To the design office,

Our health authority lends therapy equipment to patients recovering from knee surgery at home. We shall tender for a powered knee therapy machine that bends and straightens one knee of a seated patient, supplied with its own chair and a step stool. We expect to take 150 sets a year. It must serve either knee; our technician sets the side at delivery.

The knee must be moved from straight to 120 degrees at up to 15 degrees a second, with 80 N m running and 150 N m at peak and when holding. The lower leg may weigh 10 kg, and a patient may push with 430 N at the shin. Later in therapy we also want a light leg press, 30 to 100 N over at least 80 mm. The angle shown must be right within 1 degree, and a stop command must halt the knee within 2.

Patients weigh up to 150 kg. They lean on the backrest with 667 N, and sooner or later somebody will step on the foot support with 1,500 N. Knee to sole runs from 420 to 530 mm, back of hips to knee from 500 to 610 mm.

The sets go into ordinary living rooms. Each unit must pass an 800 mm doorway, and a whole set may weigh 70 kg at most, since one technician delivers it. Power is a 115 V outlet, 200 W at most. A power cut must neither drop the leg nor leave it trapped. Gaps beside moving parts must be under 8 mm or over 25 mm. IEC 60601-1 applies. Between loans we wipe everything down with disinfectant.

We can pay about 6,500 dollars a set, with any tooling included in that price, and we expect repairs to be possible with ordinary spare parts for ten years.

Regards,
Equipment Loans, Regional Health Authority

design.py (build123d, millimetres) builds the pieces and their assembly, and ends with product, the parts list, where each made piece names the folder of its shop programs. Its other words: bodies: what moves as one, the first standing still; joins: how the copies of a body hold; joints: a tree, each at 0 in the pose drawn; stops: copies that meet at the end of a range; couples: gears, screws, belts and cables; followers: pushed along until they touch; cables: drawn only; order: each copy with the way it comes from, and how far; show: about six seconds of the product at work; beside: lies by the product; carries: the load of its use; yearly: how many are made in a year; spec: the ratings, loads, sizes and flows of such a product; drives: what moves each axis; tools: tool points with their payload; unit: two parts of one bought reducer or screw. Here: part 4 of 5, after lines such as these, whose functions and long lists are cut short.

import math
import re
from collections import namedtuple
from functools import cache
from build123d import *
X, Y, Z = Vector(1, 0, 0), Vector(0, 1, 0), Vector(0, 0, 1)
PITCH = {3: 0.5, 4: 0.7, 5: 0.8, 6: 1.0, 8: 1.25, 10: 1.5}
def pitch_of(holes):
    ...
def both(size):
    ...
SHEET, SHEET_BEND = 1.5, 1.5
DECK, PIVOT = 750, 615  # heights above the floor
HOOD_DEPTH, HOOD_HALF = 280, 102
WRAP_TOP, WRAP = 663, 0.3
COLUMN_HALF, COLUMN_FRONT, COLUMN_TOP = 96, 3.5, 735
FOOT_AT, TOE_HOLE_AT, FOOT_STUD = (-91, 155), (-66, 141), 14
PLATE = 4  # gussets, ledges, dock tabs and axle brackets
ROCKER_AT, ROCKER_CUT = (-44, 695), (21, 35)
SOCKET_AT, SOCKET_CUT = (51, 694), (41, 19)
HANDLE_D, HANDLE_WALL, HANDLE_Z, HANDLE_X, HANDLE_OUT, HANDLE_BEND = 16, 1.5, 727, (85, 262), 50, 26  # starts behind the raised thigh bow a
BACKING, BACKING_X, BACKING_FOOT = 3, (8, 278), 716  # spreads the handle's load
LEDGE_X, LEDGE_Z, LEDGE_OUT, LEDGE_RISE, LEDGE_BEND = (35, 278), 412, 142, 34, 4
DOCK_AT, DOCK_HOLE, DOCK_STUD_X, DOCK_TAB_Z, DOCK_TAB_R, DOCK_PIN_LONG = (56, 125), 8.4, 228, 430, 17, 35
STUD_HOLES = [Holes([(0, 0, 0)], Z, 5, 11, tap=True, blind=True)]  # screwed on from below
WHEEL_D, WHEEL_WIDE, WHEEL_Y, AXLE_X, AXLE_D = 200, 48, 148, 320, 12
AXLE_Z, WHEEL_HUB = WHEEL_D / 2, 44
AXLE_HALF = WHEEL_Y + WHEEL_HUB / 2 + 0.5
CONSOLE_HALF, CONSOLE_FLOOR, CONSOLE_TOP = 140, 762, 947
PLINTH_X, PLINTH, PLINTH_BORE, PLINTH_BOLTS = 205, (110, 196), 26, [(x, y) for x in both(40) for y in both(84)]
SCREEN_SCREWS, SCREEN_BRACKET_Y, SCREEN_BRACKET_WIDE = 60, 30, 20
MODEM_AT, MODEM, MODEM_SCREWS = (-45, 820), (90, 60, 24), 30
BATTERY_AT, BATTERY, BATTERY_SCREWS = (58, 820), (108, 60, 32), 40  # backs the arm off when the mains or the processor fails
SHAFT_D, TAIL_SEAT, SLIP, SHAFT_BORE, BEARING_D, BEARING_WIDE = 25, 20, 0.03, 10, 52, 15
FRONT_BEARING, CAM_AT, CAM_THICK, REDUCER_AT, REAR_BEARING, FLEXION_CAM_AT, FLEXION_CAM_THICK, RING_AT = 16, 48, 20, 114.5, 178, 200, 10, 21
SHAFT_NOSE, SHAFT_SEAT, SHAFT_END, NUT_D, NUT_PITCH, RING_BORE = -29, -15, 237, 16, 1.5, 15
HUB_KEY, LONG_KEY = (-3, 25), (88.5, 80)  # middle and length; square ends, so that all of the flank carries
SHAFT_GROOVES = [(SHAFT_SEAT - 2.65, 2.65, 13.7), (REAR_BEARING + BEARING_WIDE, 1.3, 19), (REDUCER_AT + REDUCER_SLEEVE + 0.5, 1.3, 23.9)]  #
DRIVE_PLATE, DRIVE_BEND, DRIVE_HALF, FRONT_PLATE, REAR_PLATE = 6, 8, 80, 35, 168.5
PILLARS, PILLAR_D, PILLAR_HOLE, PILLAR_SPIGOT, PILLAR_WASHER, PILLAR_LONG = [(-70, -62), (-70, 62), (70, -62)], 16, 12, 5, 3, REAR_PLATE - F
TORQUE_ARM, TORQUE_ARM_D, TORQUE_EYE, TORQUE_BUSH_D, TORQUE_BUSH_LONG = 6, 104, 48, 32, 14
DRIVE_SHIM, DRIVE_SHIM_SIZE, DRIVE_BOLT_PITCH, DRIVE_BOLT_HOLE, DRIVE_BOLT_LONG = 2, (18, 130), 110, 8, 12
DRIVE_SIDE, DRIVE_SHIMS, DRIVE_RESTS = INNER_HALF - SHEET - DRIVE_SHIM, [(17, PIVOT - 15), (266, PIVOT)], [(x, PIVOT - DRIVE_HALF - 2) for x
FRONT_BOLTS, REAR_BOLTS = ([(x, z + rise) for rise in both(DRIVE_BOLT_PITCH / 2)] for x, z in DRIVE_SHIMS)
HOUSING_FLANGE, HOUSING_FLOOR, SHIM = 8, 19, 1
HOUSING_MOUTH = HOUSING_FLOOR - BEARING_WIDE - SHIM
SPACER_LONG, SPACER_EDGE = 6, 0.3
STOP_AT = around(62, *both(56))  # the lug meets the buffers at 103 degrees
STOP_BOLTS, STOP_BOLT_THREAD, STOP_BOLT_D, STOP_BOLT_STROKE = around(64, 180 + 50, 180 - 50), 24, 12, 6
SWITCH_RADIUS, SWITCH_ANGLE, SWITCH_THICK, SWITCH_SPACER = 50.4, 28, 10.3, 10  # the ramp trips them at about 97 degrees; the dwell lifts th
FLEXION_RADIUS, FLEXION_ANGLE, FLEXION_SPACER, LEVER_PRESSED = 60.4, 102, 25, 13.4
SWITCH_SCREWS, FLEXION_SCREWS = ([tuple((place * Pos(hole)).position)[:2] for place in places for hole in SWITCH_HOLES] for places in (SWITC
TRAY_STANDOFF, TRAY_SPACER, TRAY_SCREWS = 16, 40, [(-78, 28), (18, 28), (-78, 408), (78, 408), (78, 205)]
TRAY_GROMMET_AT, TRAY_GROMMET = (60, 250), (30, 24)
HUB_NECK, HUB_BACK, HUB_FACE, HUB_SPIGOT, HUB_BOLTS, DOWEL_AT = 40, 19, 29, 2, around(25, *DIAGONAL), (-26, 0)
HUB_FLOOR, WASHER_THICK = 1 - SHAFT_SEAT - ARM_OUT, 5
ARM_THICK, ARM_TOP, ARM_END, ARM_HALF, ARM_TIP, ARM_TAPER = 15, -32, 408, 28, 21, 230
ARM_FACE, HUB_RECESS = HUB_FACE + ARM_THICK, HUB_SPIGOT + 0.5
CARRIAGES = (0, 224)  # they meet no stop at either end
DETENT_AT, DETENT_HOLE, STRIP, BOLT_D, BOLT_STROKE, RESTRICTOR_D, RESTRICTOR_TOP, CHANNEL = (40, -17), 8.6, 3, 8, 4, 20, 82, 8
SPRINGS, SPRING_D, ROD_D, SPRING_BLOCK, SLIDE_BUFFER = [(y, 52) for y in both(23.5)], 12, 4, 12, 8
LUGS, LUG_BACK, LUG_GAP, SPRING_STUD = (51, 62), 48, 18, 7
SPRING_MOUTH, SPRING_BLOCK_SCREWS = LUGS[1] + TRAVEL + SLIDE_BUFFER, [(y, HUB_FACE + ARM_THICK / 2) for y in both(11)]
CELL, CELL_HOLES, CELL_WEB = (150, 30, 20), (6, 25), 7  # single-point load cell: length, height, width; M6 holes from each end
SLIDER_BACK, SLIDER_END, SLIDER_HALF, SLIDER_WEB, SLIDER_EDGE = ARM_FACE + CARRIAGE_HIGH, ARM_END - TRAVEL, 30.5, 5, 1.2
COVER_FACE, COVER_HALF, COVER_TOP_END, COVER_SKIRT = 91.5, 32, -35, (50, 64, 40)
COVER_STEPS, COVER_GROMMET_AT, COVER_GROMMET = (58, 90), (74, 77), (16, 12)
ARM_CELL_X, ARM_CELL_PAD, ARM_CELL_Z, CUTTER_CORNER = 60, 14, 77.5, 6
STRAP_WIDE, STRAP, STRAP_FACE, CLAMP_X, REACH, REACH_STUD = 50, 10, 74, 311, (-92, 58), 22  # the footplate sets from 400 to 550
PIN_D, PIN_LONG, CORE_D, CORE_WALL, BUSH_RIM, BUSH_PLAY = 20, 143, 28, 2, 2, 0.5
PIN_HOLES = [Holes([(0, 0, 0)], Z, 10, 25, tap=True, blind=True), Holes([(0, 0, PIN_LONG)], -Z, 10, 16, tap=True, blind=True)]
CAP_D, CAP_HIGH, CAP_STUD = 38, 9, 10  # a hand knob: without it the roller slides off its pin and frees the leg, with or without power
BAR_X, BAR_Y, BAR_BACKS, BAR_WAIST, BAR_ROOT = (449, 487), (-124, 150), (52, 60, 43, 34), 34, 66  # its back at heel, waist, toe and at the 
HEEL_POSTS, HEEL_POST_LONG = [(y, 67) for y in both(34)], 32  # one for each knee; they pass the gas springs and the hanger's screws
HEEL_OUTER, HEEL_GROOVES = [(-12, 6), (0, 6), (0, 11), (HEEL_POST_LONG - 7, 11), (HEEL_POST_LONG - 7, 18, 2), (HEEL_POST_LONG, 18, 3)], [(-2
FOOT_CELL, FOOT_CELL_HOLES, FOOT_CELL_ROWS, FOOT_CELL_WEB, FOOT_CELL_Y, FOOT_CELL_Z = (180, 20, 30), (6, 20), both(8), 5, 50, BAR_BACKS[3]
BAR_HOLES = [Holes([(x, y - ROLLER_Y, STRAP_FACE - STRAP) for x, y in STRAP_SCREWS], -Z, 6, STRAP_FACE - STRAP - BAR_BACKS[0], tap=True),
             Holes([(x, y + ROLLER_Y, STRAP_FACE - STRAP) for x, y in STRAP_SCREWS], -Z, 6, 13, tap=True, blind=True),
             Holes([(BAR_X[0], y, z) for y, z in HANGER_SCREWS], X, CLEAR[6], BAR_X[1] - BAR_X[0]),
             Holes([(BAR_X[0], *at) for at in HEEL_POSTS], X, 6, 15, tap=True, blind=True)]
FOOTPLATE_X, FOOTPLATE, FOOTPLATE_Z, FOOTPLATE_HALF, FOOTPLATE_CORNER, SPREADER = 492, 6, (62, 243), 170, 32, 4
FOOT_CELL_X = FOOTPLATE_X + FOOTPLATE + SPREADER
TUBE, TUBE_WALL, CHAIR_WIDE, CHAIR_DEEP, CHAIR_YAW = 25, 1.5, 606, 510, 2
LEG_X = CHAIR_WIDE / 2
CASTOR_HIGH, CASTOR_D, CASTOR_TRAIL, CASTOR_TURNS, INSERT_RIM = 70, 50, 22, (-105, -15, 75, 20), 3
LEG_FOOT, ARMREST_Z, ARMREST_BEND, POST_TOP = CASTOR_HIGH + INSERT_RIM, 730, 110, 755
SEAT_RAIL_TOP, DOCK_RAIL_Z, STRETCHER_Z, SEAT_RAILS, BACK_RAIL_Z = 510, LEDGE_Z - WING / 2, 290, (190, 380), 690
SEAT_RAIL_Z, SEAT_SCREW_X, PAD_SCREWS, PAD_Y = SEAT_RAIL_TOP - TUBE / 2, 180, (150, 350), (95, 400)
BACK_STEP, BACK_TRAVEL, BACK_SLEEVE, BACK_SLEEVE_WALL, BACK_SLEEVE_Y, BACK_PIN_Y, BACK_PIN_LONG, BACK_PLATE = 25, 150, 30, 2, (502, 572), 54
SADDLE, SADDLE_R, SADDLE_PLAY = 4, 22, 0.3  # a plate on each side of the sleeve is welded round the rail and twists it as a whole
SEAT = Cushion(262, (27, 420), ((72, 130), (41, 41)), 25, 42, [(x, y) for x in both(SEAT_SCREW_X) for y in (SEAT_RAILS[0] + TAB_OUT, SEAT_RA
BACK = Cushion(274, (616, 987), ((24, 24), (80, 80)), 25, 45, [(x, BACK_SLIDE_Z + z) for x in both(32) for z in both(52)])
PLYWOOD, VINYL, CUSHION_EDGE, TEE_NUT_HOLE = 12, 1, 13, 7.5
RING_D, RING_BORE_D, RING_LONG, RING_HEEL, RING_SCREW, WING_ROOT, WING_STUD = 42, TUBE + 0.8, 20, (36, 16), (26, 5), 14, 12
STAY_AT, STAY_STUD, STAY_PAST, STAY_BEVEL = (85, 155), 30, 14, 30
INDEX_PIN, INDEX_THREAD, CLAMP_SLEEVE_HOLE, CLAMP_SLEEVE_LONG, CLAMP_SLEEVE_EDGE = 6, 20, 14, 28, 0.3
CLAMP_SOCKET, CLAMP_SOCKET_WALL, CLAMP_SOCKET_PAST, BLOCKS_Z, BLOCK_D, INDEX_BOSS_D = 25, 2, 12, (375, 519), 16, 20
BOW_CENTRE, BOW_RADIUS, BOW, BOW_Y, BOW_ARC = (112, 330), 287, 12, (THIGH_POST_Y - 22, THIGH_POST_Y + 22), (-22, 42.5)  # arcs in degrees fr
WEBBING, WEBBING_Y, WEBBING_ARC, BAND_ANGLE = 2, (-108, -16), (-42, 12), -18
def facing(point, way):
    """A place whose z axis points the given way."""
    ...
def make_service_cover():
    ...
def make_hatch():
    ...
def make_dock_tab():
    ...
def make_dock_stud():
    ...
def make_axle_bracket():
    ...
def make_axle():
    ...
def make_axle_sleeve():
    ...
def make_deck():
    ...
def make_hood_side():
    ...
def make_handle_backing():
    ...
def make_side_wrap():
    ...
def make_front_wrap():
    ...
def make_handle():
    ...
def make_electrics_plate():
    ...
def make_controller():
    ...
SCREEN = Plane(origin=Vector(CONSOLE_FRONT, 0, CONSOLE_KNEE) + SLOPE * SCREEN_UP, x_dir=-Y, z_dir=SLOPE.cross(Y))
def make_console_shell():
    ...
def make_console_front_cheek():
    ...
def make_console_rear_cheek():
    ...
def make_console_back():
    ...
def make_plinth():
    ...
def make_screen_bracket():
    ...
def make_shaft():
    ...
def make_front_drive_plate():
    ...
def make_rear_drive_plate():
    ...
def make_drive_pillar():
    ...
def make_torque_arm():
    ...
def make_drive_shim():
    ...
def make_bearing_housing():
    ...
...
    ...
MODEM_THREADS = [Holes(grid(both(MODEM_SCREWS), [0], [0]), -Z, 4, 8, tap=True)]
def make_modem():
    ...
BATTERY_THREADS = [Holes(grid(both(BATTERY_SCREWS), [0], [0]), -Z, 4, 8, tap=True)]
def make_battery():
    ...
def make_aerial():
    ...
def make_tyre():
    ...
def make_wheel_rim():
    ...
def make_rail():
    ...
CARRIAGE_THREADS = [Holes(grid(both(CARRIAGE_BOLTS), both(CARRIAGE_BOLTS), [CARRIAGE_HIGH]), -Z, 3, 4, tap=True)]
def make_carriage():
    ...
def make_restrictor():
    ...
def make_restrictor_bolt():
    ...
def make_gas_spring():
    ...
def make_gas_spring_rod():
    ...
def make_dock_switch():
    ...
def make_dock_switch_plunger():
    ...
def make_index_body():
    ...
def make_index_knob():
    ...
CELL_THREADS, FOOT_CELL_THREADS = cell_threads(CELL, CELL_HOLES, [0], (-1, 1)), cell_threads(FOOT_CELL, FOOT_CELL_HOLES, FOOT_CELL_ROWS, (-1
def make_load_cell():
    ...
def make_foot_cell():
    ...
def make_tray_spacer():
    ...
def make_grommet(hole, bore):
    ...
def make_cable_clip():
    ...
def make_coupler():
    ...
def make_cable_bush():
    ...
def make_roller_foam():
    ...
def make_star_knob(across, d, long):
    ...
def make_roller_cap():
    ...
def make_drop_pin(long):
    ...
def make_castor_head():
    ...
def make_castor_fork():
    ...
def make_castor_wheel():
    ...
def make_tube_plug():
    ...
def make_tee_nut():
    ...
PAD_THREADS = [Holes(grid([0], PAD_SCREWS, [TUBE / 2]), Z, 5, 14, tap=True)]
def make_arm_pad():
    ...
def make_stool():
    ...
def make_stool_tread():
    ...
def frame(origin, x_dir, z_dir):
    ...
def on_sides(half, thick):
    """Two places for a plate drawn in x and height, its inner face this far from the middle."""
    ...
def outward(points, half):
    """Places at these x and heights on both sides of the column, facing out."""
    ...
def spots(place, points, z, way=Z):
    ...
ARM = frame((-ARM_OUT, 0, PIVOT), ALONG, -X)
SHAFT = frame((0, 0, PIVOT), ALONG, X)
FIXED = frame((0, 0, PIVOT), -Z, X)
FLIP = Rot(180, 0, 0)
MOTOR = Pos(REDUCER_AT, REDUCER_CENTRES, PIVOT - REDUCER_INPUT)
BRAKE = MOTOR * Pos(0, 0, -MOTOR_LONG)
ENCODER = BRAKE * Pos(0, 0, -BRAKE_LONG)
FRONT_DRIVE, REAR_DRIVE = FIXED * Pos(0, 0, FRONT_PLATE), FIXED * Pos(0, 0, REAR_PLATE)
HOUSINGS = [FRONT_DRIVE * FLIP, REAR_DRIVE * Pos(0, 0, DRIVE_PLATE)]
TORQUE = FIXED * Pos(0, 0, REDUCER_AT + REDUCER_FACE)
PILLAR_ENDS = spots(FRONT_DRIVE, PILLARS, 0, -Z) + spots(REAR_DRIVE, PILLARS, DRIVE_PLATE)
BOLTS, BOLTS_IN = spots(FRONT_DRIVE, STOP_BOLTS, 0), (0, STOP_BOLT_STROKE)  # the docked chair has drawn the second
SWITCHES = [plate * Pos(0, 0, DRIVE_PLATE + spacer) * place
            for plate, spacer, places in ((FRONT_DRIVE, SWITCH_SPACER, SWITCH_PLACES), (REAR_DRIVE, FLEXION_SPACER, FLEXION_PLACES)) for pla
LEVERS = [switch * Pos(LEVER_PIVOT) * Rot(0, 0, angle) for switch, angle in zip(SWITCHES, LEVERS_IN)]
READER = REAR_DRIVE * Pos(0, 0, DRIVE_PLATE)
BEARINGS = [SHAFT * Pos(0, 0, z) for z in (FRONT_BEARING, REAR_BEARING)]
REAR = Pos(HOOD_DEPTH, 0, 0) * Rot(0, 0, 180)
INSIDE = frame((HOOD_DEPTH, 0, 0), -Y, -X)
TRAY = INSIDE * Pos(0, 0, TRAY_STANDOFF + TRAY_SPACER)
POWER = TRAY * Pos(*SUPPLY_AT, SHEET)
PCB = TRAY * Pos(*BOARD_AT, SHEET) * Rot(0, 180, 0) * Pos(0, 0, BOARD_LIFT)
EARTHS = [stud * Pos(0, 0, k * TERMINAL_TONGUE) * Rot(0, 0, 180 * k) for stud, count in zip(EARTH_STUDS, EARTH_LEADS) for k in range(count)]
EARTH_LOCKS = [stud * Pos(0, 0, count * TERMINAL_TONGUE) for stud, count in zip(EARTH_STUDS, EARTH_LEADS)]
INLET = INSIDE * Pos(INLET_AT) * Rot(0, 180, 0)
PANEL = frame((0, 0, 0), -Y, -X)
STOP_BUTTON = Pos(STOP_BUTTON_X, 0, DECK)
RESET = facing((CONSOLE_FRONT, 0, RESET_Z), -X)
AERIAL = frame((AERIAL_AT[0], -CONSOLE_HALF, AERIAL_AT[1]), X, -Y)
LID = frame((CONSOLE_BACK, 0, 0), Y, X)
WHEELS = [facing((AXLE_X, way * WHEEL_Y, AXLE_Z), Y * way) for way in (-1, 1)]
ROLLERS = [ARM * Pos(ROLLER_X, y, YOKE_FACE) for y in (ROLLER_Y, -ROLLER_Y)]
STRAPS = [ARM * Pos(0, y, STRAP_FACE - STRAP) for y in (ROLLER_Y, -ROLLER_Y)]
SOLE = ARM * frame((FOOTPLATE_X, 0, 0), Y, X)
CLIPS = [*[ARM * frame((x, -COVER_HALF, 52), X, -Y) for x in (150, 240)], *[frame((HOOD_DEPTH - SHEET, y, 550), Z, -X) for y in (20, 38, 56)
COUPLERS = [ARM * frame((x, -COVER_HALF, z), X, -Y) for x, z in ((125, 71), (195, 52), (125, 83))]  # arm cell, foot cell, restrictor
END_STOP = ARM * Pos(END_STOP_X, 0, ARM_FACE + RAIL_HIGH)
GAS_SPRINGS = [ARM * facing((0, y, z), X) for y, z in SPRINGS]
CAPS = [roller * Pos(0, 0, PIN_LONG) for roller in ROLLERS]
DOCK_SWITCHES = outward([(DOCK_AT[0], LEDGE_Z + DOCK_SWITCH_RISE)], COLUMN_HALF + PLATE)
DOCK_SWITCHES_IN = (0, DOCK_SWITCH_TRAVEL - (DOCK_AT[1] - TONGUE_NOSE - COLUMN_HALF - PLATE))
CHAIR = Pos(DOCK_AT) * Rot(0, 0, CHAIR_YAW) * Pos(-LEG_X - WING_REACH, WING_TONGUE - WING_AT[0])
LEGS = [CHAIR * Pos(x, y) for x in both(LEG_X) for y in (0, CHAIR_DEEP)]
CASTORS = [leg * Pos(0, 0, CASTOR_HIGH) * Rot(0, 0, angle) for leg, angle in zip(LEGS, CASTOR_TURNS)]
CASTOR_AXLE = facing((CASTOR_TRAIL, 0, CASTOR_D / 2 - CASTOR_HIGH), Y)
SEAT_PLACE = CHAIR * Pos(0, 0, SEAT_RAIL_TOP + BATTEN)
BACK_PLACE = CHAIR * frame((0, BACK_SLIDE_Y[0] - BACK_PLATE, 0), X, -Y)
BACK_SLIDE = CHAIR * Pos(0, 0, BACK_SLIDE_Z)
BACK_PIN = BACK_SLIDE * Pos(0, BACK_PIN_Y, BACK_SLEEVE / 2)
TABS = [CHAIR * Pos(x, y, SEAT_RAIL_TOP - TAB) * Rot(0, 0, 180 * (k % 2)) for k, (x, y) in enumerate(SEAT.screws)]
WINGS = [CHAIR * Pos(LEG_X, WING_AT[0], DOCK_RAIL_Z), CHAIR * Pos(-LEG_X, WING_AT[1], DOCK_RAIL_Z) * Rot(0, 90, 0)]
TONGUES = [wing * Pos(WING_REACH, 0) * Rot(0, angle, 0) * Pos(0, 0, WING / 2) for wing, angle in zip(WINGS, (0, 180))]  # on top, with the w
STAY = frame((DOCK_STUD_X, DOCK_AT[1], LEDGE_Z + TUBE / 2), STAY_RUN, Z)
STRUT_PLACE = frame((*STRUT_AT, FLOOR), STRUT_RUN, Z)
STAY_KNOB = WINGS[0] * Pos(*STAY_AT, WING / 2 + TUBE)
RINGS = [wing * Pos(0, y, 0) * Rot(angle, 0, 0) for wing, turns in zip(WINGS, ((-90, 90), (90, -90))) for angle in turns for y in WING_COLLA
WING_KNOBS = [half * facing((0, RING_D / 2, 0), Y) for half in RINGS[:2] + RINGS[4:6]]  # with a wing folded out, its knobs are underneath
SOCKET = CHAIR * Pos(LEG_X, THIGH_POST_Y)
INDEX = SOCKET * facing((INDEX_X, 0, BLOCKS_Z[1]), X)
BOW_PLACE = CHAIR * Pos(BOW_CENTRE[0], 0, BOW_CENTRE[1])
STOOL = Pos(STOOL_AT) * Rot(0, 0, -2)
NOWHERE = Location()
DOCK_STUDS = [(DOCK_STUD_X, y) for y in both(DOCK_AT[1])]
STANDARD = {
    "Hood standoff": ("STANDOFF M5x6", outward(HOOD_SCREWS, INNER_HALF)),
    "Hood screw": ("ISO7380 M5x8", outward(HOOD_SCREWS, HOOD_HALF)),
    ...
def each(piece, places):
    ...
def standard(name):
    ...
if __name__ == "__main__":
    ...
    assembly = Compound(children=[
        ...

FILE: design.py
        *each(make_dock_tab(), [Pos(DOCK_AT[0], way * DOCK_AT[1], DOCK_TAB_Z) * Rot(0, 0, 90 - 90 * way) for way in (-1, 1)]),  # Dock tab
        *each(make_dock_stud(), spots(NOWHERE, DOCK_STUDS, LEDGE_Z)),  # Dock stud
        *each(make_dock_switch(), DOCK_SWITCHES),  # Dock switch
        *each(make_dock_switch_plunger(), [place * Pos(0, 0, -pressed) for place, pressed in zip(DOCK_SWITCHES, DOCK_SWITCHES_IN)]),  # Dock switch plunger
        *each(make_axle_bracket(), on_sides(COLUMN_HALF, PLATE)),  # Axle bracket
        facing((AXLE_X, 0, AXLE_Z), Y) * make_axle(),  # Axle-1
        *each(make_axle_sleeve(), outward([(AXLE_X, AXLE_Z)], COLUMN_HALF + PLATE)),  # Axle sleeve
        *each(make_tyre(), WHEELS),  # Tyre
        *each(make_wheel_rim(), WHEELS),  # Wheel rim
        *each(make_sleeve(18, 6.4, 1.6), outward([(AXLE_X, AXLE_Z)], AXLE_HALF)),  # Axle washer
        NOWHERE * make_deck(),  # Deck-1
        *each(make_hood_side(), on_sides(HOOD_HALF - SHEET, SHEET)),  # Hood side
        *each(make_handle_backing(), on_sides(HOOD_HALF - SHEET - BACKING, BACKING)),  # Handle backing
        *each(make_handle(), [Pos(sum(HANDLE_X) / 2, way * HOOD_HALF, HANDLE_Z) * Rot(0, 0, 90 - 90 * way) for way in (-1, 1)]),  # Handle
        *each(make_side_wrap(), on_sides(HOOD_HALF, WRAP)),  # Side wrap
        PANEL * make_front_wrap(),  # Front wrap-1
        STOP_BUTTON * make_panel_body(36, 7, 22, 16),  # Stop button-1
        STOP_BUTTON * make_stop_head(),  # Stop button head-1
        STOP_BUTTON * make_panel_nut(26, 22, 6),  # Stop button nut-1
        STOP_BUTTON * make_stop_contacts(),  # Stop button contacts-1
        PANEL * Pos(-ROCKER_AT[0], ROCKER_AT[1]) * make_jog_switch(),  # Jog switch-1
        PANEL * Pos(-SOCKET_AT[0], SOCKET_AT[1]) * make_hand_socket(),  # Hand control socket-1
        REAR * make_service_cover(),  # Service cover-1
        TRAY * make_electrics_plate(),  # Electrics plate-1
        *each(make_tray_spacer(), spots(INSIDE, TRAY_SCREWS, TRAY_STANDOFF)),  # Tray spacer
        TRAY * Pos(TRAY_GROMMET_AT) * make_grommet(*TRAY_GROMMET),  # Tray grommet-1
        INSIDE * Pos(0, 0, -SHEET) * make_hatch(),  # Hatch-1
        POWER * make_supply(),  # Power supply-1
        POWER * make_terminal_cover(),  # Terminal cover-1
        PCB * make_controller(),  # Controller-1
        INLET * make_inlet(),  # Mains inlet-1
        INLET * Pos(0, PLUG_AT) * make_cord_plug(),  # Cord plug-1
        *each(make_ring_terminal(), EARTHS),  # Earth terminal
        *each(make_sleeve(8, 4.3, LOCK_WASHER), EARTH_LOCKS),  # Earth lock washer
        Pos(PLINTH_X, 0, DECK) * make_plinth(),  # Plinth-1
        Pos(PLINTH_X, 0, CONSOLE_FLOOR + SHEET) * make_cable_bush(),  # Cable bush-1
        NOWHERE * make_console_shell(),  # Console shell-1
        NOWHERE * make_console_front_cheek(),  # Console front cheek-1
        NOWHERE * make_console_rear_cheek(),  # Console rear cheek-1
        LID * make_console_back(),  # Console back-1
        SCREEN.location * make_touch_panel(),  # Touch panel-1
        SCREEN.location * make_display(),  # Display-1
        *each(make_screen_bracket(), [SCREEN.location * Pos(0, y) for y in both(SCREEN_BRACKET_Y)]),  # Screen bracket
        RESET * make_panel_body(14, 2, 12, 18),  # Reset button-1
        RESET * make_panel_nut(14, 12, 2),  # Reset button nut-1
        LID * Pos(MODEM_AT) * make_modem(),  # Modem-1
        LID * Pos(BATTERY_AT) * make_battery(),  # Battery-1
        AERIAL * make_aerial(),  # Aerial-1
        AERIAL * make_panel_nut(8, 6.35, 2),  # Aerial nut-1
        FRONT_DRIVE * make_front_drive_plate(),  # Front drive plate-1
        REAR_DRIVE * make_rear_drive_plate(),  # Rear drive plate-1
        *each(make_drive_pillar(), spots(FRONT_DRIVE, PILLARS, DRIVE_PLATE)),  # Drive pillar
        *each(make_sleeve(17, 6.4, PILLAR_WASHER), PILLAR_ENDS),  # Pillar washer
        *each(make_drive_shim(), [side * Pos(at) for side in on_sides(DRIVE_SIDE, DRIVE_SHIM) for at in DRIVE_SHIMS]),  # Drive shim
        *each(make_drive_bolt(), outward(FRONT_BOLTS + REAR_BOLTS, COLUMN_HALF)),  # Drive bolt
        TORQUE * make_torque_arm(),  # Torque arm-1
        TORQUE * Pos(*PILLARS[2], (TORQUE_ARM - TORQUE_BUSH_LONG) / 2) * make_sleeve(TORQUE_BUSH_D + 0.04, PILLAR_D + 0.1, TORQUE_BUSH_LONG),  # Torque bush-1
        *each(make_bearing_housing(), HOUSINGS),  # Bearing housing
        BEARINGS[0] * make_sleeve(33.6, SHAFT_D, BEARING_WIDE),  # Bearing inner ring-1
        BEARINGS[0] * make_sleeve(BEARING_D, 33.7, BEARING_WIDE),  # Bearing outer ring-1
        BEARINGS[1] * make_sleeve(30.3, TAIL_SEAT, BEARING_WIDE),  # Rear bearing inner ring-1
        BEARINGS[1] * make_sleeve(BEARING_D, 30.4, BEARING_WIDE),  # Rear bearing outer ring-1
        HOUSINGS[0] * Pos(0, 0, HOUSING_MOUTH) * make_sleeve(BEARING_D, 42, SHIM),  # Bearing shim-1
        *each(make_circlip(55, 46, 2), [housing * Pos(0, 0, HOUSING_MOUTH - 2) for housing in HOUSINGS]),  # Housing circlip
        SHAFT * make_shaft(),  # Shaft-1
        SHAFT * make_key(*HUB_KEY),  # Hub key-1
        SHAFT * make_key(*LONG_KEY),  # Reducer key-1
        SHAFT * Pos(0, 0, CAM_AT) * make_cam(),  # Cam-1
        BEARINGS[0] * Pos(0, 0, -SPACER_LONG) * make_shaft_spacer(),  # Shaft spacer-1
        BEARINGS[1] * Pos(0, 0, BEARING_WIDE) * make_circlip(24.5, SHAFT_GROOVES[1][2], 1.2),  # Shaft circlip-1
        SHAFT * Pos(0, 0, SHAFT_GROOVES[2][0]) * make_circlip(30, SHAFT_GROOVES[2][2], 1.2),  # Reducer circlip-1
        SHAFT * Pos(0, 0, FLEXION_CAM_AT) * make_flexion_cam(),  # Flexion cam-1
        FIXED * Pos(0, 0, REDUCER_AT) * make_reducer_case(),  # Reducer case-1
        SHAFT * Pos(0, 0, REDUCER_AT) * make_reducer_wheel(),  # Reducer wheel-1
        MOTOR * make_reducer_worm(),  # Reducer worm-1
        MOTOR * make_motor_case(),  # Motor case-1
        MOTOR * make_motor_output(),  # Motor output-1
        MOTOR * make_motor_rotor(),  # Motor rotor-1
        BRAKE * make_brake(),  # Brake-1
        BRAKE * make_tail_disc(31, -8, -0.1),  # Brake disc-1
        ENCODER * make_motor_encoder(),  # Motor encoder-1
        ENCODER * make_tail_disc(16, -10, -4),  # Motor encoder disc-1
        *each(make_stop_post(), spots(FRONT_DRIVE, STOP_AT, DRIVE_PLATE)),  # Stop post
        *each(make_stop_buffer(), spots(FIXED, STOP_AT, CAM_AT)),  # Stop buffer
        *each(make_stop_bolt(), BOLTS),  # Stop bolt
        *each(make_stop_bolt_pin(), [place * Pos(0, 0, -drawn) for place, drawn in zip(BOLTS, BOLTS_IN)]),  # Stop bolt pin
        *each(make_limit_switch(), SWITCHES),  # Limit switch
        *each(make_switch_lever(), LEVERS),  # Limit lever
        *each(make_sleeve(6, 3.2, SWITCH_SPACER), spots(FRONT_DRIVE, SWITCH_SCREWS, DRIVE_PLATE)),  # Switch spacer
        *each(make_sleeve(6, 3.2, FLEXION_SPACER), spots(REAR_DRIVE, FLEXION_SCREWS, DRIVE_PLATE)),  # Flexion switch spacer
        READER * make_reader_bracket(),  # Reader bracket-1
        FIXED * Pos(0, 0, RING_AT) * make_angle_reader(),  # Angle reader-1
        SHAFT * Pos(0, 0, RING_AT) * make_angle_ring(),  # Angle ring-1
        ARM * make_hub(),  # Hub-1
        ARM * Pos(0, 0, HUB_FLOOR) * make_hub_washer(),  # Hub washer-1
        ARM * make_collar(),  # Collar-1
        ARM * make_upper_arm(),  # Upper arm-1
        ARM * Pos(0, 0, HUB_FACE - SHEET) * make_groove_lid(),  # Groove lid-1
        END_STOP * make_end_stop(),  # End stop-1
        ARM * frame((ARM_END, 0, 0), Y, X) * make_spring_block(),  # Spring block-1
        *each(make_gas_spring(), GAS_SPRINGS),  # Gas spring
        *each(make_gas_spring_rod(), GAS_SPRINGS),  # Gas spring rod
        *each(make_sleeve(SPRING_D - 1, ROD_D + 0.6, SLIDE_BUFFER), [place * Pos(0, 0, SPRING_MOUTH - SLIDE_BUFFER) for place in GAS_SPRINGS]),  # Slide buffer
        ARM * Pos(0, 0, ARM_FACE) * make_detent_strip(),  # Detent strip-1
        ARM * Pos(0, 0, ARM_FACE) * make_rail(),  # Rail-1
        *each(make_carriage(), [ARM * Pos(x, 0, ARM_FACE) for x in CARRIAGES]),  # Carriage
        ARM * make_slider(),  # Slider-1
        ARM * Pos(DETENT_AT) * make_restrictor(),  # Restrictor-1
        ARM * Pos(DETENT_AT) * make_restrictor_bolt(),  # Restrictor bolt-1
        ARM * Pos(ARM_CELL_X, ARM_CELL_PAD - CELL[1] / 2, ARM_CELL_Z) * make_load_cell(),  # Load cell-1
        ARM * frame((FOOT_CELL_X + FOOT_CELL[1] / 2, FOOT_CELL_Y, FOOT_CELL_Z), Z, Y) * make_foot_cell(),  # Foot cell-1
        ARM * make_arm_cover(),  # Arm cover-1
        ARM * facing((COVER_GROMMET_AT[0], -COVER_HALF, COVER_GROMMET_AT[1]), Y) * make_grommet(*COVER_GROMMET),  # Grommet-1
        *each(make_coupler(), COUPLERS[:2]),  # Cell coupler
        COUPLERS[2] * make_coupler(),  # Restrictor coupler-1
        *each(make_cable_clip(), CLIPS),  # Cable clip
        ARM * make_roller_yoke(),  # Roller yoke-1
        *each(make_roller_pin(), ROLLERS),  # Roller pin
        *each(make_roller_core(), [p * Pos(0, 0, BUSH_PLAY / 2 + BUSH_RIM) for p in ROLLERS]),  # Roller core
        *each(make_roller_bush(), [p * end for p in ROLLERS for end in (Pos(0, 0, BUSH_PLAY / 2), Pos(0, 0, PIN_LONG - BUSH_PLAY / 2) * FLIP)]),  # Roller bush
        *each(make_roller_foam(), [p * Pos(0, 0, 1.5) for p in ROLLERS]),  # Roller foam
        *each(make_roller_cap(), CAPS),  # Roller cap
        *each(make_foot_strap(), STRAPS),  # Foot strap
        *each(make_star_knob(40, 8, REACH_STUD), [p * Pos(CLAMP_X, 0) * FLIP for p in STRAPS]),  # Reach knob
        ARM * make_cross_bar(),  # Cross bar-1
        *each(make_heel_strap_post(), [ARM * facing((BAR_X[0], *at), -X) for at in HEEL_POSTS]),  # Heel strap post
        SOLE * Pos(0, 0, BAR_X[1] - FOOTPLATE_X) * make_hanger(),  # Hanger-1
        SOLE * Pos(0, 0, FOOTPLATE) * make_spreader(),  # Spreader-1
        SOLE * make_footplate(),  # Footplate-1
        *each(make_armrest_leg(), LEGS[::2]),  # Armrest leg
        *each(make_back_post(), LEGS[1::2]),  # Back post
        *each(make_side_rail(), [CHAIR * Pos(x, CHAIR_DEEP / 2, SEAT_RAIL_Z) * Rot(0, 0, 90) for x in both(LEG_X)]),  # Side rail
        *each(make_dock_rail(), [CHAIR * Pos(x, CHAIR_DEEP / 2, DOCK_RAIL_Z) * Rot(0, 0, 90) for x in both(LEG_X)]),  # Dock rail
        *each(make_cross_rail(), [CHAIR * Pos(0, y, SEAT_RAIL_Z) * Rot(90, 0, 0) for y in SEAT_RAILS] + [CHAIR * Pos(0, CHAIR_DEEP, z) for z in (BACK_RAIL_Z, STRETCHER_Z)]),  # Cross rail
        *each(make_cushion_tab(), TABS),  # Cushion tab
        *each(make_pad_sleeve(), [leg * Pos(0, y, ARMREST_Z) for leg in LEGS[::2] for y in PAD_SCREWS]),  # Pad sleeve
        *each(make_clamp_sleeve(), [leg * facing((0, 0, z), Y) for leg in LEGS[::2] for z in BLOCKS_Z]),  # Clamp sleeve
        BACK_SLIDE * make_back_sleeve(),  # Back sleeve-1
        *each(make_back_saddle(), [CHAIR * frame((x, 0, 0), Y, X) for x in (-BACK_SLEEVE / 2 - SADDLE, BACK_SLEEVE / 2)]),  # Back saddle
        *each(make_castor_insert(), [leg * Pos(0, 0, CASTOR_HIGH) for leg in LEGS]),  # Castor insert
        *each(make_castor_head(), CASTORS),  # Castor head
        *each(make_castor_fork(), CASTORS),  # Castor fork
        *each(make_castor_wheel(), [castor * CASTOR_AXLE for castor in CASTORS]),  # Castor wheel
        *each(make_tube_plug(), [leg * Pos(0, 0, POST_TOP) for leg in LEGS[1::2]]),  # Tube plug
        *each(make_arm_pad(), [leg * Pos(0, 0, ARMREST_Z) for leg in LEGS[::2]]),  # Arm pad

        SEAT_PLACE * make_seat_board(),  # Seat board-1
        SEAT_PLACE * make_seat_foam(),  # Seat foam-1
        SEAT_PLACE * make_seat_cover(),  # Seat cover-1
        *each(make_seat_batten(), [CHAIR * Pos(x, 0, SEAT_RAIL_TOP) for x in both(SEAT_SCREW_X)]),  # Seat batten
        BACK_SLIDE * make_back_slide(),  # Back slide-1
        BACK_PLACE * Pos(0, 0, -BACK_PLATE) * make_back_plate(),  # Back plate-1
        BACK_PIN * make_drop_pin(BACK_PIN_LONG),  # Back pin-1
        BACK_PLACE * make_back_board(),  # Back board-1
        BACK_PLACE * make_back_foam(),  # Back foam-1
        BACK_PLACE * make_back_cover(),  # Back cover-1
        *each(make_tee_nut(), spots(SEAT_PLACE, SEAT.screws, PLYWOOD) + spots(BACK_PLACE, BACK.screws, PLYWOOD)),  # Tee nut
        *each(make_dock_wing(), WINGS),  # Dock wing
        *each(make_dock_tongue(), TONGUES),  # Dock tongue
        *each(make_wing_ring(), RINGS),  # Wing ring
        *each(make_star_knob(25, 6, WING_STUD), WING_KNOBS),  # Wing knob
        STAY * make_dock_stay(),  # Dock stay-1
        STRUT_PLACE * make_dock_strut(),  # Dock strut-1
        STAY_KNOB * make_star_knob(40, 8, STAY_STUD),  # Stay knob-1
        Pos(*DOCK_AT, DOCK_TAB_Z + PLATE) * make_drop_pin(DOCK_PIN_LONG),  # Dock pin-1
        SOCKET * make_clamp_socket(),  # Clamp socket-1
        *each(make_clamp_block(), [SOCKET * facing((0, CLAMP_SOCKET / 2, z), Y) for z in BLOCKS_Z]),  # Clamp block
        *each(make_index_boss(), [SOCKET * facing((CLAMP_SOCKET / 2, 0, z), X) for z in BLOCKS_Z]),  # Index boss
        INDEX * make_index_body(),  # Thigh knob body-1
        INDEX * make_index_knob(),  # Thigh knob-1
        SOCKET * make_thigh_post(),  # Thigh post-1
        BOW_PLACE * make_thigh_bow(),  # Thigh bow-1
        BOW_PLACE * make_thigh_pad(),  # Thigh pad-1
        BOW_PLACE * make_thigh_strap(),  # Thigh strap-1
        BOW_PLACE * Rot(0, BAND_ANGLE, 0) * Pos(0, 0, BOW_RADIUS + BOW + WEBBING) * make_strap_band(),  # Strap band-1
        STOOL * make_stool(),  # Stool-1
        STOOL * make_stool_tread(),  # Stool tread-1
        *standard("Hood standoff"),  # Hood standoff
        *standard("Hood screw"),  # Hood screw
        *standard("Cover screw"),  # Cover screw
        *standard("Cover nut"),  # Cover nut
        *standard("Drive rest"),  # Drive rest
        *standard("Axle screw"),  # Axle screw
        *standard("Stud screw"),  # Stud screw
        *standard("Strut screw"),  # Strut screw
        *standard("Foot nut"),  # Foot nut
        *standard("Hatch nut"),  # Hatch nut
        *standard("Hatch screw"),  # Hatch screw
        *standard("Tray standoff"),  # Tray standoff
        *standard("Tray screw"),  # Tray screw
        *standard("Supply screw"),  # Supply screw
        *standard("Board standoff"),  # Board standoff
        *standard("Board screw"),  # Board screw
        *standard("Earth stud"),  # Earth stud
        *standard("Earth nut"),  # Earth nut
        *standard("Plinth nut"),  # Plinth nut
        *standard("Plinth screw"),  # Plinth screw
        *standard("Console nut"),  # Console nut
        *standard("Console screw"),  # Console screw
        *standard("Modem screw"),  # Modem screw
        *standard("Battery screw"),  # Battery screw
        *standard("Screen screw"),  # Screen screw
        *standard("Front housing screw"),  # Front housing screw
        *standard("Rear housing screw"),  # Rear housing screw
        *standard("Pillar screw"),  # Pillar screw
        *standard("Torque arm screw"),  # Torque arm screw
        *standard("Stop screw"),  # Stop screw
        *standard("Cam set screw"),  # Cam set screw
        *standard("Switch screw"),  # Switch screw
        *standard("Flexion set screw"),  # Flexion set screw
        *standard("Flexion switch screw"),  # Flexion switch screw
        *standard("Reader bracket screw"),  # Reader bracket screw
        *standard("Reader screw"),  # Reader screw
        *standard("Ring set screw"),  # Ring set screw
        *standard("Motor screw"),  # Motor screw
        *standard("Brake screw"),  # Brake screw
        *standard("Encoder screw"),  # Encoder screw
        *standard("Hub nut"),  # Hub nut
        *standard("Hub dowel"),  # Hub dowel
        *standard("Hub screw"),  # Hub screw
        *standard("Groove screw"),  # Groove screw
        *standard("Rail screw"),  # Rail screw
        *standard("Strip screw"),  # Strip screw
        *standard("End stop screw"),  # End stop screw
        *standard("Spring block screw"),  # Spring block screw
        *standard("Carriage screw"),  # Carriage screw
        *standard("Cell screw"),  # Cell screw
        *standard("Yoke screw"),  # Yoke screw
        *standard("Arm cover screw"),  # Arm cover screw
        *standard("Roller screw"),  # Roller screw
        *standard("Strap screw"),  # Strap screw
        *standard("Hanger screw"),  # Hanger screw
        *standard("Footplate screw"),  # Footplate screw
        *standard("Spreader screw"),  # Spreader screw
        *standard("Cushion screw"),  # Cushion screw
        *standard("Back screw"),  # Back screw
        *standard("Pad screw"),  # Pad screw
        *standard("Clamp screw"),  # Clamp screw
        *standard("Ring screw"),  # Ring screw
    ])


# ================================================================ the product
S355 = "structural steel S355"
STEEL, DC01, ALU, ALU_SHEET, ACETAL, TURNING = "mild steel S235", "steel DC01", "aluminium 6061-T6", "aluminium 5052-H32", "acetal (POM)", "free-cutting steel 11SMnPb30"
WHITE, BLACK, ZINC, BLUE = "#eef0f4 paint", "#141416 paint", "zinc steel", "#3468c4 plastic"
ANODISED, BLACK_PLASTIC, BLACK_SOFT = "#1b1c1e anodised aluminium", "#18181a plastic", "#1c1c1e rubber"
LACQUER = "#cba877 paint"  # clear, on plywood

# name: copies, material, finish
MADE = {
    "Base": (1, STEEL, WHITE), "Floor pan": (1, DC01, WHITE), "Gusset": (2, STEEL, WHITE), "Column front": (1, DC01, WHITE), "Column side": (2, DC01, WHITE), "Column back": (1, DC01, WHITE),
    "Front ledge": (1, STEEL, WHITE), "Rear ledge": (1, STEEL, WHITE), "Dock tab": (2, STEEL, WHITE), "Dock stud": (2, TURNING, "blackened steel"),
    "Axle bracket": (2, STEEL, WHITE), "Dock brace": (1, DC01, WHITE),
    "Axle": (1, "steel C45", ZINC), "Axle sleeve": (2, ACETAL, "white plastic"),
    "Deck": (1, DC01, WHITE), "Hood side": (2, DC01, WHITE), "Handle": (2, STEEL, WHITE), "Handle backing": (2, STEEL, WHITE),
    "Side wrap": (2, "PET", BLUE), "Front wrap": (1, "PET", BLUE),
    "Service cover": (1, DC01, WHITE), "Hatch": (1, DC01, WHITE), "Electrics plate": (1, "galvanised steel DX51D", ZINC), "Controller": (1, "FR4", "green plastic"),
    "Plinth": (1, ALU_SHEET, WHITE), "Console shell": (1, ALU_SHEET, WHITE), "Console front cheek": (1, ALU_SHEET, WHITE), "Console rear cheek": (1, ALU_SHEET, WHITE),
    "Console back": (1, ALU_SHEET, WHITE), "Screen bracket": (2, "galvanised steel DX51D", ZINC),
    "Front drive plate": (1, STEEL, ZINC), "Rear drive plate": (1, STEEL, ZINC), "Bearing housing": (2, ALU, "aluminium"), "Shaft": (1, "steel C45", "blackened steel"),
    "Cam": (1, "steel C45", "blackened steel"), "Shaft spacer": (1, TURNING, "blackened steel"), "Stop post": (2, TURNING, ZINC), "Stop buffer": (2, "rubber NR", BLACK_SOFT),
    "Reader bracket": (1, "galvanised steel DX51D", ZINC), "Flexion cam": (1, ALU, "aluminium"),
    "Drive pillar": (3, ALU, "aluminium"), "Torque arm": (1, ALU, "aluminium"), "Drive shim": (4, ALU_SHEET, "aluminium"),
    "Hub": (1, "steel C45", "blackened steel"), "Hub washer": (1, "steel C45", "blackened steel"),
    "Collar": (1, ACETAL, "#d5d7da plastic"), "Upper arm": (1, ALU, "#55575c anodised aluminium"), "Groove lid": (1, ALU_SHEET, ANODISED),
    "End stop": (1, TURNING, "blackened steel"), "Spring block": (1, ALU, ANODISED), "Detent strip": (1, "steel C45", "blackened steel"), "Slider": (1, ALU, ANODISED), "Arm cover": (1, ALU_SHEET, BLACK),
    "Roller yoke": (1, "aluminium 7075-T6", ANODISED), "Roller pin": (2, ALU, ANODISED), "Roller core": (2, ALU, "aluminium"), "Roller bush": (4, ACETAL, BLACK_PLASTIC),
    "Foot strap": (2, ALU, ANODISED), "Cross bar": (1, "aluminium 7075-T6", ANODISED), "Heel strap post": (2, TURNING, "blackened steel"),
    "Hanger": (1, ALU, ANODISED), "Spreader": (1, S355, BLACK), "Footplate": (1, ALU, BLACK),
    "Armrest leg": (2, S355, BLACK), "Back post": (2, S355, BLACK), "Side rail": (2, S355, BLACK), "Dock rail": (2, S355, BLACK), "Cross rail": (4, S355, BLACK), "Castor insert": (4, STEEL, BLACK),
    "Cushion tab": (4, STEEL, BLACK), "Pad sleeve": (4, STEEL, BLACK), "Clamp sleeve": (4, STEEL, BLACK), "Dock stay": (1, S355, BLACK), "Dock strut": (1, S355, BLACK),
    "Back sleeve": (1, S355, BLACK), "Back saddle": (2, S355, BLACK), "Back slide": (1, S355, BLACK), "Back plate": (1, S355, BLACK), "Seat batten": (2, "plywood", LACQUER),
    "Seat board": (1, "plywood", LACQUER), "Seat foam": (1, "foam", "#e6dfc4 foam"), "Seat cover": (1, "fabric", "#161618 leather"),  # vinyl-coated cloth
    "Back board": (1, "plywood", LACQUER), "Back foam": (1, "foam", "#e6dfc4 foam"), "Back cover": (1, "fabric", "#161618 leather"),
    "Dock wing": (2, S355, BLACK), "Dock tongue": (2, STEEL, BLACK), "Wing ring": (8, ALU, ANODISED),
    "Clamp socket": (1, S355, BLACK), "Clamp block": (2, STEEL, BLACK), "Index boss": (2, STEEL, BLACK),
    "Thigh post": (1, S355, BLACK), "Thigh bow": (1, S355, BLACK), "Thigh pad": (1, "foam", "#e8eaf0 leather"), "Thigh strap": (1, "fabric", "#141416 leather"),  # in a vinyl skin
    "Strap band": (1, "fabric", "#9a9ca2 leather"),
}


def thread(d, start, end, male=True, pitch=None):
    return {"male": male, "d": d, "pitch": pitch or PITCH[d], "from": list(start), "to": list(end)}


def tapped(table):
    return [thread(holes.d, point, Vector(point) + holes.into * holes.depth, False, pitch_of(holes)) for holes in table if holes.tap for point in holes.points]


def along_z(d, start, end, male=True, pitch=None):
    return [thread(d, (0, 0, start), (0, 0, end), male, pitch)]


REDUCER = "worm gear reducer size 50, 60 to 1, hollow output 25, input 56 B14, lip seals, 95 N m running, 170 N m briefly"
GEAR_MOTOR = "planetary gear motor 53 mm, 24 V DC 60 W 3.3 A, 3000 rpm, gearbox 20 to 1, tail shaft, thermal cut-out"
BRAKE_UNIT, ENCODER_UNIT = "spring-applied brake 0.5 N m, 24 V 7 W, bore 6, 46 x 25", "incremental encoder 30 mm, 5 V, 500 lines, bore 6"
ANGLE_UNIT, SWITCH_UNIT = "absolute magnetic encoder, ring 41 x 15 and read head, 18 bit, SSI, 5 V", "microswitch V3 with short roller lever, 1 NC, 250 V 10 A"
RAIL_UNIT, REAR_BEARING_UNIT = "profile rail miniature 15, 440 long, with two long carriages, 6.37 kN", "sealed ball bearing 6304, 20 x 52 x 15"
RESTRICTOR_UNIT = "solenoid locking bolt M20 x 1.5, bolt 8, stroke 4, locked by its spring, 24 V 5 W, with a switch closed when locked"
GAS_SPRING_UNIT = "gas spring 4/12, stroke 160, 40 N, oil-damped both ways, studs M4"
STOP_BOLT_UNIT = "solenoid locking bolt M24 x 1.5, bolt 12, stroke 6, locked by its spring, 24 V 5 W, 3 kN across"
SUPPLY_UNIT = "enclosed medical power supply 24 V 200 W, 8.8 A, 215 x 115 x 30, with clip-on terminal cover"
DOCK_SWITCH_UNIT, INDEX_UNIT = "plunger switch M8 x 1, travel 4, 1 changeover, 24 V 1 A", "index plunger M12x1.5, pin 6, travel 6, with rest position"
STOP_UNIT, RESET_UNIT = "emergency stop switch for a 22 mm hole, low fluted knob 31, turn to release, 2 NC, 24 V 6 A", "stainless push button 12 mm, 1 NO, 24 V 2 A"
PANEL_UNIT, AERIAL_UNIT = "touch panel 7 inch with bezel gasket, 24 V 6 W, RS-485", "cellular blade aerial with SMA bulkhead socket"
WHEEL_UNIT, CASTOR_UNIT, STOOL_UNIT = "spoked wheel 200 x 48, grey tyre, ball bearings, bore 12", "swivel castor 50 x 18, stem M10 x 15, brake, 80 kg", "plastic step stool 290 x 222 x 210"

# name: copies, what is bought, material, finish, grams, threads
BOUGHT = {
    "Rubber foot": (2, "rubber foot 20 x 6 with steel stud M6 x 14", "rubber", "grey rubber", 8, along_z(6, 0, FOOT_STUD)),
    "Tyre": (2, WHEEL_UNIT, "rubber", "#8b8e92 rubber", 420, []), "Wheel rim": (2, WHEEL_UNIT, "pa6", "#b4b9c0 plastic", 260, []),
    "Axle washer": (2, "large washer ISO 7093 M6", "steel", ZINC, 2.8, []),
    "Pillar washer": (6, "heavy washer DIN 7349 M6, 17 x 3", "steel", ZINC, 4.6, []),
    "Drive bolt": (8, "flanged button head screw ISO 7380-2 M6 x 12", "steel", "blackened steel", 4.5, along_z(6, -DRIVE_BOLT_LONG, 0)),
    "Torque bush": (1, "rubber-metal bush 16 x 32 x 14, steel sleeves", "steel", ZINC, 40, []),
    "Reducer circlip": (1, "shaft circlip DIN 471 25 x 1.2", "spring steel", "blackened steel", 1.9, []),
    "Stop bolt": (2, STOP_BOLT_UNIT, "steel", "blackened steel", 75, along_z(STOP_BOLT_THREAD, -2, DRIVE_PLATE, pitch=1.5)), "Stop bolt pin": (2, STOP_BOLT_UNIT, "hardened steel", "steel", 18, []),
    "Stop button": (1, STOP_UNIT, "pa6", "#e8b830 plastic", 14, along_z(22, -14, -0.5, pitch=1.5)), "Stop button head": (1, STOP_UNIT, "pa6", "#d42440 plastic", 9, []),
    "Stop button nut": (1, STOP_UNIT, "pa6", "grey plastic", 4, along_z(22, -SHEET - 6, -SHEET, False, 1.5)), "Stop button contacts": (1, STOP_UNIT, "pa6", "grey plastic", 28, []),
    "Jog switch": (1, "snap-in rocker switch (on)-off-(on), 24 V 5 A", "pa6", BLACK_PLASTIC, 16, []),
    "Hand control socket": (1, "snap-in panel socket, 5 pins, keyed, 24 V 2 A", "pa6", BLACK_PLASTIC, 14, []),
    "Power supply": (1, SUPPLY_UNIT, "aluminium", "aluminium", 720, tapped(SUPPLY_THREADS)), "Terminal cover": (1, SUPPLY_UNIT, "PC V0", "clear", 8, []),
    "Battery": (1, "alkaline battery pack 24 V 2.5 Ah, 16 AA cells in a fused case 108 x 60 x 32, with lead and plug", "abs", BLACK_PLASTIC, 420, tapped(BATTERY_THREADS)),
    "Mains inlet": (1, "IEC appliance inlet with switch, fuse and filter, C14, 10 A, snap-in, 1.5 mm", "pa6", BLACK_PLASTIC, 45, []),
    "Cord plug": (1, "mains cord with C13 plug, 3 x 1 mm2, 250 V 10 A", "pvc", BLACK_PLASTIC, 190, []),
    "Earth terminal": (8, "bare ring terminal M4, 1.5 mm2", "copper", "tin", 1, []), "Earth lock washer": (6, "toothed lock washer DIN 6797 A M4", "spring steel", ZINC, 0.14, []),
    "Touch panel": (1, PANEL_UNIT, "abs", "#3c444e plastic", 520, tapped(SCREEN_THREADS)), "Display": (1, PANEL_UNIT, "glass", "#fbfdff plastic", 40, []),
    "Reset button": (1, RESET_UNIT, "stainless steel 304", "stainless steel", 9, along_z(12, -10, -0.5, pitch=1)),
    "Reset button nut": (1, RESET_UNIT, "stainless steel 304", "stainless steel", 1, along_z(12, -SHEET - 2, -SHEET, False, 1)),
    "Modem": (1, "cellular modem 24 V 3 W, 90 x 60 x 24", "aluminium", "dark grey paint", 150, tapped(MODEM_THREADS)),
    "Aerial": (1, AERIAL_UNIT, "abs", BLACK_PLASTIC, 25, along_z(6.35, -9, 0, pitch=0.706)), "Aerial nut": (1, AERIAL_UNIT, "brass", "brass", 0.5, along_z(6.35, -SHEET - 2, -SHEET, False, 0.706)),
    "Bearing shim": (1, "shim ring DIN 988 42 x 52 x 1", "spring steel", "steel", 6, []),
    "Housing circlip": (2, "bore circlip DIN 472 52 x 2", "spring steel", "blackened steel", 8, []), "Shaft circlip": (1, "shaft circlip DIN 471 20 x 1.2", "spring steel", "blackened steel", 1.3, []),
    "Rear bearing inner ring": (1, REAR_BEARING_UNIT, "bearing steel", "ground steel", 40, []), "Rear bearing outer ring": (1, REAR_BEARING_UNIT, "bearing steel", "ground steel", 105, []),
    "Hub key": (1, "parallel key DIN 6885 B 8 x 7 x 25", "steel C45", "steel", 11, []), "Reducer key": (1, "parallel key DIN 6885 B 8 x 7 x 80", "steel C45", "steel", 35, []),
    "Reducer case": (1, REDUCER, "aluminium A380", "#3a64a8 paint", 2000, tapped(REDUCER_THREADS)), "Reducer wheel": (1, REDUCER, "phosphor bronze", "bronze", 1150, []),
    "Reducer worm": (1, REDUCER, "case-hardening steel 16MnCr5", "steel", 350, []),
    "Motor case": (1, GEAR_MOTOR, "steel", "dark grey paint", 1250, tapped(MOTOR_THREADS)), "Motor output": (1, GEAR_MOTOR, "steel", "steel", 230, []),
    "Motor rotor": (1, GEAR_MOTOR, "steel", "copper", 420, []),
    "Brake": (1, BRAKE_UNIT, "steel", ZINC, 230, tapped(BRAKE_THREADS)), "Brake disc": (1, BRAKE_UNIT, "steel", "steel", 20, []),
    "Motor encoder": (1, ENCODER_UNIT, "pa6", BLACK_PLASTIC, 14, []), "Motor encoder disc": (1, ENCODER_UNIT, "aluminium", "aluminium", 3, []),
    "Limit switch": (4, SWITCH_UNIT, "pa6", BLACK_PLASTIC, 8, []), "Limit lever": (4, SWITCH_UNIT, "stainless steel 304", "stainless steel", 0.8, []),
    "Switch spacer": (4, "aluminium spacer 3.2 x 6 x 10", "aluminium", "aluminium", 0.6, []), "Flexion switch spacer": (4, "aluminium spacer 3.2 x 6 x 25", "aluminium", "aluminium", 1.4, []),
    "Dock switch": (2, DOCK_SWITCH_UNIT, "brass", "nickel", 14, along_z(8, -PLATE - SHEET, 0, pitch=1)), "Dock switch plunger": (2, DOCK_SWITCH_UNIT, "stainless steel 304", "stainless steel", 1, []),
    "Tray spacer": (5, "male-female hexagon standoff M4 x 40 + 8", "brass", "nickel", 14, along_z(4, -8, 0) + along_z(4, TRAY_SPACER - 10, TRAY_SPACER, False)),
    "Tray grommet": (1, "rubber grommet 30 x 24 x 1.5", "rubber", BLACK_SOFT, 3, []),
    "Angle reader": (1, ANGLE_UNIT, "zinc", "zinc", 32, []), "Angle ring": (1, ANGLE_UNIT, STEEL, "blackened steel", 112, tapped(RING_THREADS)),
    "Rail": (1, RAIL_UNIT, "bearing steel", "ground steel", 460, []), "Carriage": (2, RAIL_UNIT, "bearing steel", "ground steel", 92, tapped(CARRIAGE_THREADS)),
    "Restrictor": (1, RESTRICTOR_UNIT, "steel", "blackened steel", 52, along_z(RESTRICTOR_D, SLIDER_BACK - 5, RESTRICTOR_TOP, pitch=1.5)),
    "Restrictor bolt": (1, RESTRICTOR_UNIT, "hardened steel", "steel", 11, []),
    "Gas spring": (2, GAS_SPRING_UNIT, "steel", BLACK, 70, along_z(4, ARM_END, ARM_END + SPRING_STUD)),
    "Gas spring rod": (2, GAS_SPRING_UNIT, "steel", "blackened steel", 17, along_z(ROD_D, LUGS[1] - SPRING_STUD, LUGS[1])),
    "Slide buffer": (2, "polyurethane bump stop 11 x 4.6 x 8", "rubber", BLACK_SOFT, 0.8, []),
    "Load cell": (1, "single-point load cell 2.5 kN, two-way, 5 V bridge, 150 x 30 x 20", "aluminium 7075-T6", "aluminium", 215, tapped(CELL_THREADS)),
    "Foot cell": (1, "low single-point load cell 2.5 kN, 5 V bridge, 180 x 20 x 30", "aluminium 7075-T6", "aluminium", 260, tapped(FOOT_CELL_THREADS)),
    "Cable bush": (1, "flanged rubber cable bush 26 x 22 x 16", "rubber", BLACK_SOFT, 3.5, []),
    "Cable clip": (5, "self-adhesive nylon cable clip for 3 to 3.5 mm", "pa6", BLACK_PLASTIC, 0.6, []),
    "Grommet": (1, "rubber grommet 16 x 12 x 1.5", "rubber", BLACK_SOFT, 1.3, []),
    "Cell coupler": (2, "inline plug and socket 7 x 30, 4 poles, in a self-adhesive cradle", "pa6", BLACK_PLASTIC, 3, []),
    "Restrictor coupler": (1, "inline plug and socket 7 x 30, 5 poles, in a self-adhesive cradle", "pa6", BLACK_PLASTIC, 3, []),
    "Roller cap": (2, "low fluted hand knob 38, steel stud M10 x 10", "pa6", BLACK_PLASTIC, 22, along_z(10, -CAP_STUD, 0)),
    "Roller foam": (2, "foam roller pad 100 x 141, bore 27, wipe-clean skin", "foam", "#202124 foam", 95, []),
    "Reach knob": (2, "star knob 40, steel boss and stud M8 x 22", "pa6", BLACK_PLASTIC, 32, along_z(8, -REACH_STUD, 0)),
    "Wing knob": (4, "star knob 25, steel stud M6 x 12", "pa6", BLACK_PLASTIC, 8, along_z(6, -WING_STUD, 0)),
    "Stay knob": (1, "star knob 40, steel stud M8 x 30", "pa6", BLACK_PLASTIC, 31, along_z(8, -STAY_STUD, 0)),
    "Thigh knob body": (1, INDEX_UNIT, "steel", ZINC, 16, along_z(12, -INDEX_THREAD, -1, pitch=1.5)), "Thigh knob": (1, INDEX_UNIT, "steel pin with a pa6 knob", BLACK_PLASTIC, 16, []),
    "Dock pin": (1, "pointed locating pin 8 x 35 with knob", "stainless steel 304", "stainless steel", 30, []),
    "Back pin": (1, "pointed locating pin 8 x 40 with knob", "stainless steel 304", "stainless steel", 32, []),
    "Castor head": (4, CASTOR_UNIT, "steel", ZINC, 37, along_z(10, 0, 15)), "Castor fork": (4, CASTOR_UNIT, "steel", ZINC, 72, []), "Castor wheel": (4, CASTOR_UNIT, "rubber", "#77797d rubber", 32, []),
    "Tube plug": (2, "ribbed tube plug for 25 x 1.5", "LDPE", BLACK_PLASTIC, 4, []), "Tee nut": (8, "tee nut M6 x 9", "steel", ZINC, 4, along_z(6, -9, 1.2, False)),
    "Arm pad": (2, "padded vinyl armrest 305 x 50 with M5 inserts", "pp", "#161618 leather", 190, tapped(PAD_THREADS)),
    "Stool": (1, STOOL_UNIT, "pp", BLACK_PLASTIC, 800, []), "Stool tread": (1, STOOL_UNIT, "TPE", "#e8e8e8 plastic", 60, []),
}
COUNT = {name: row[0] for name, row in (MADE | BOUGHT).items()} | {name: len(places) for name, (_, places) in STANDARD.items()} | {"Bearing inner ring": 1, "Bearing outer ring": 1}
PIECES = ({name: {"folder": name.lower().replace(" ", "_"), "material": material, "finish": finish} for name, (_, material, finish) in MADE.items()}
          | {name: {"bought": what, "material": material, "finish": finish, "grams": grams, "threads": threads} for name, (_, what, material, finish, grams, threads) in BOUGHT.items()}
          | {name: {"bought": size} for name, (size, _) in STANDARD.items()}
          | {name: {"bought": "BEARING 6205"} for name in ("Bearing inner ring", "Bearing outer ring")})
for name, threads in (("Dock stud", tapped(STUD_HOLES)), ("Roller pin", tapped(PIN_HOLES)), ("Cross bar", tapped(BAR_HOLES)),
                      ("Heel strap post", along_z(6, HEEL_OUTER[0][0], HEEL_GROOVES[0][0])), ("Shaft", along_z(NUT_D, SHAFT_NOSE, SHAFT_GROOVES[0][0], pitch=NUT_PITCH))):
    PIECES[name]["threads"] = threads
for name in ("Hood screw", "Cover screw", "Axle screw", "Arm cover screw"):  # their heads are bright
    PIECES[name]["finish"] = ZINC


def copies(*names):
    """All copies of each piece named; a copy's own name stands for itself."""
    return [copy for name in names for copy in ([f"{name}-{k + 1}" for k in range(COUNT[name])] if name in COUNT else [name])]


def some(name, *numbers):
    return [f"{name}-{k}" for k in numbers]


def put(names, way=None, travel=60):
    step = {"put": copies(*([names] if isinstance(names, str) else names))}
    return step if way is None else step | {"from": way, "travel": travel}


def from_both_sides(name, way=Y, travel=30):
    half = COUNT[name] // 2
    return [put(copies(name)[:half], -way, travel), put(copies(name)[half:], way, travel)]


def aside(name, steps, way, travel):
    return [{"group": name, "steps": steps}, put("@" + name, way, travel)]


def joined(how, first, second):
    """Each copy of the first piece to its copy of the second, or to the only one."""
    a, b = copies(*([first] if isinstance(first, str) else first)), copies(*([second] if isinstance(second, str) else second))
    return [[copy, b[k * len(b) // len(a)], how] for k, copy in enumerate(a)]


def point(place, *at):
    return (place * Pos(*at)).position


def way(place, axis):
    return point(place, *axis) - place.position


def hinge(name, on, place, **more):
    return {"name": name, "type": "hinge", "on": on, "moves": name, "at": place.position, "axis": way(place, Z), **more}


def slide(name, on, at, axis, limits, **more):
    return {"name": name, "type": "slide", "on": on, "moves": name, "at": at, "axis": axis, "range": list(limits), **more}


ACROSS, CHAIR_X, CHAIR_Y, OUT_OF_SCREEN = way(ARM, Y), way(CHAIR, X), way(CHAIR, Y), SCREEN.z_dir
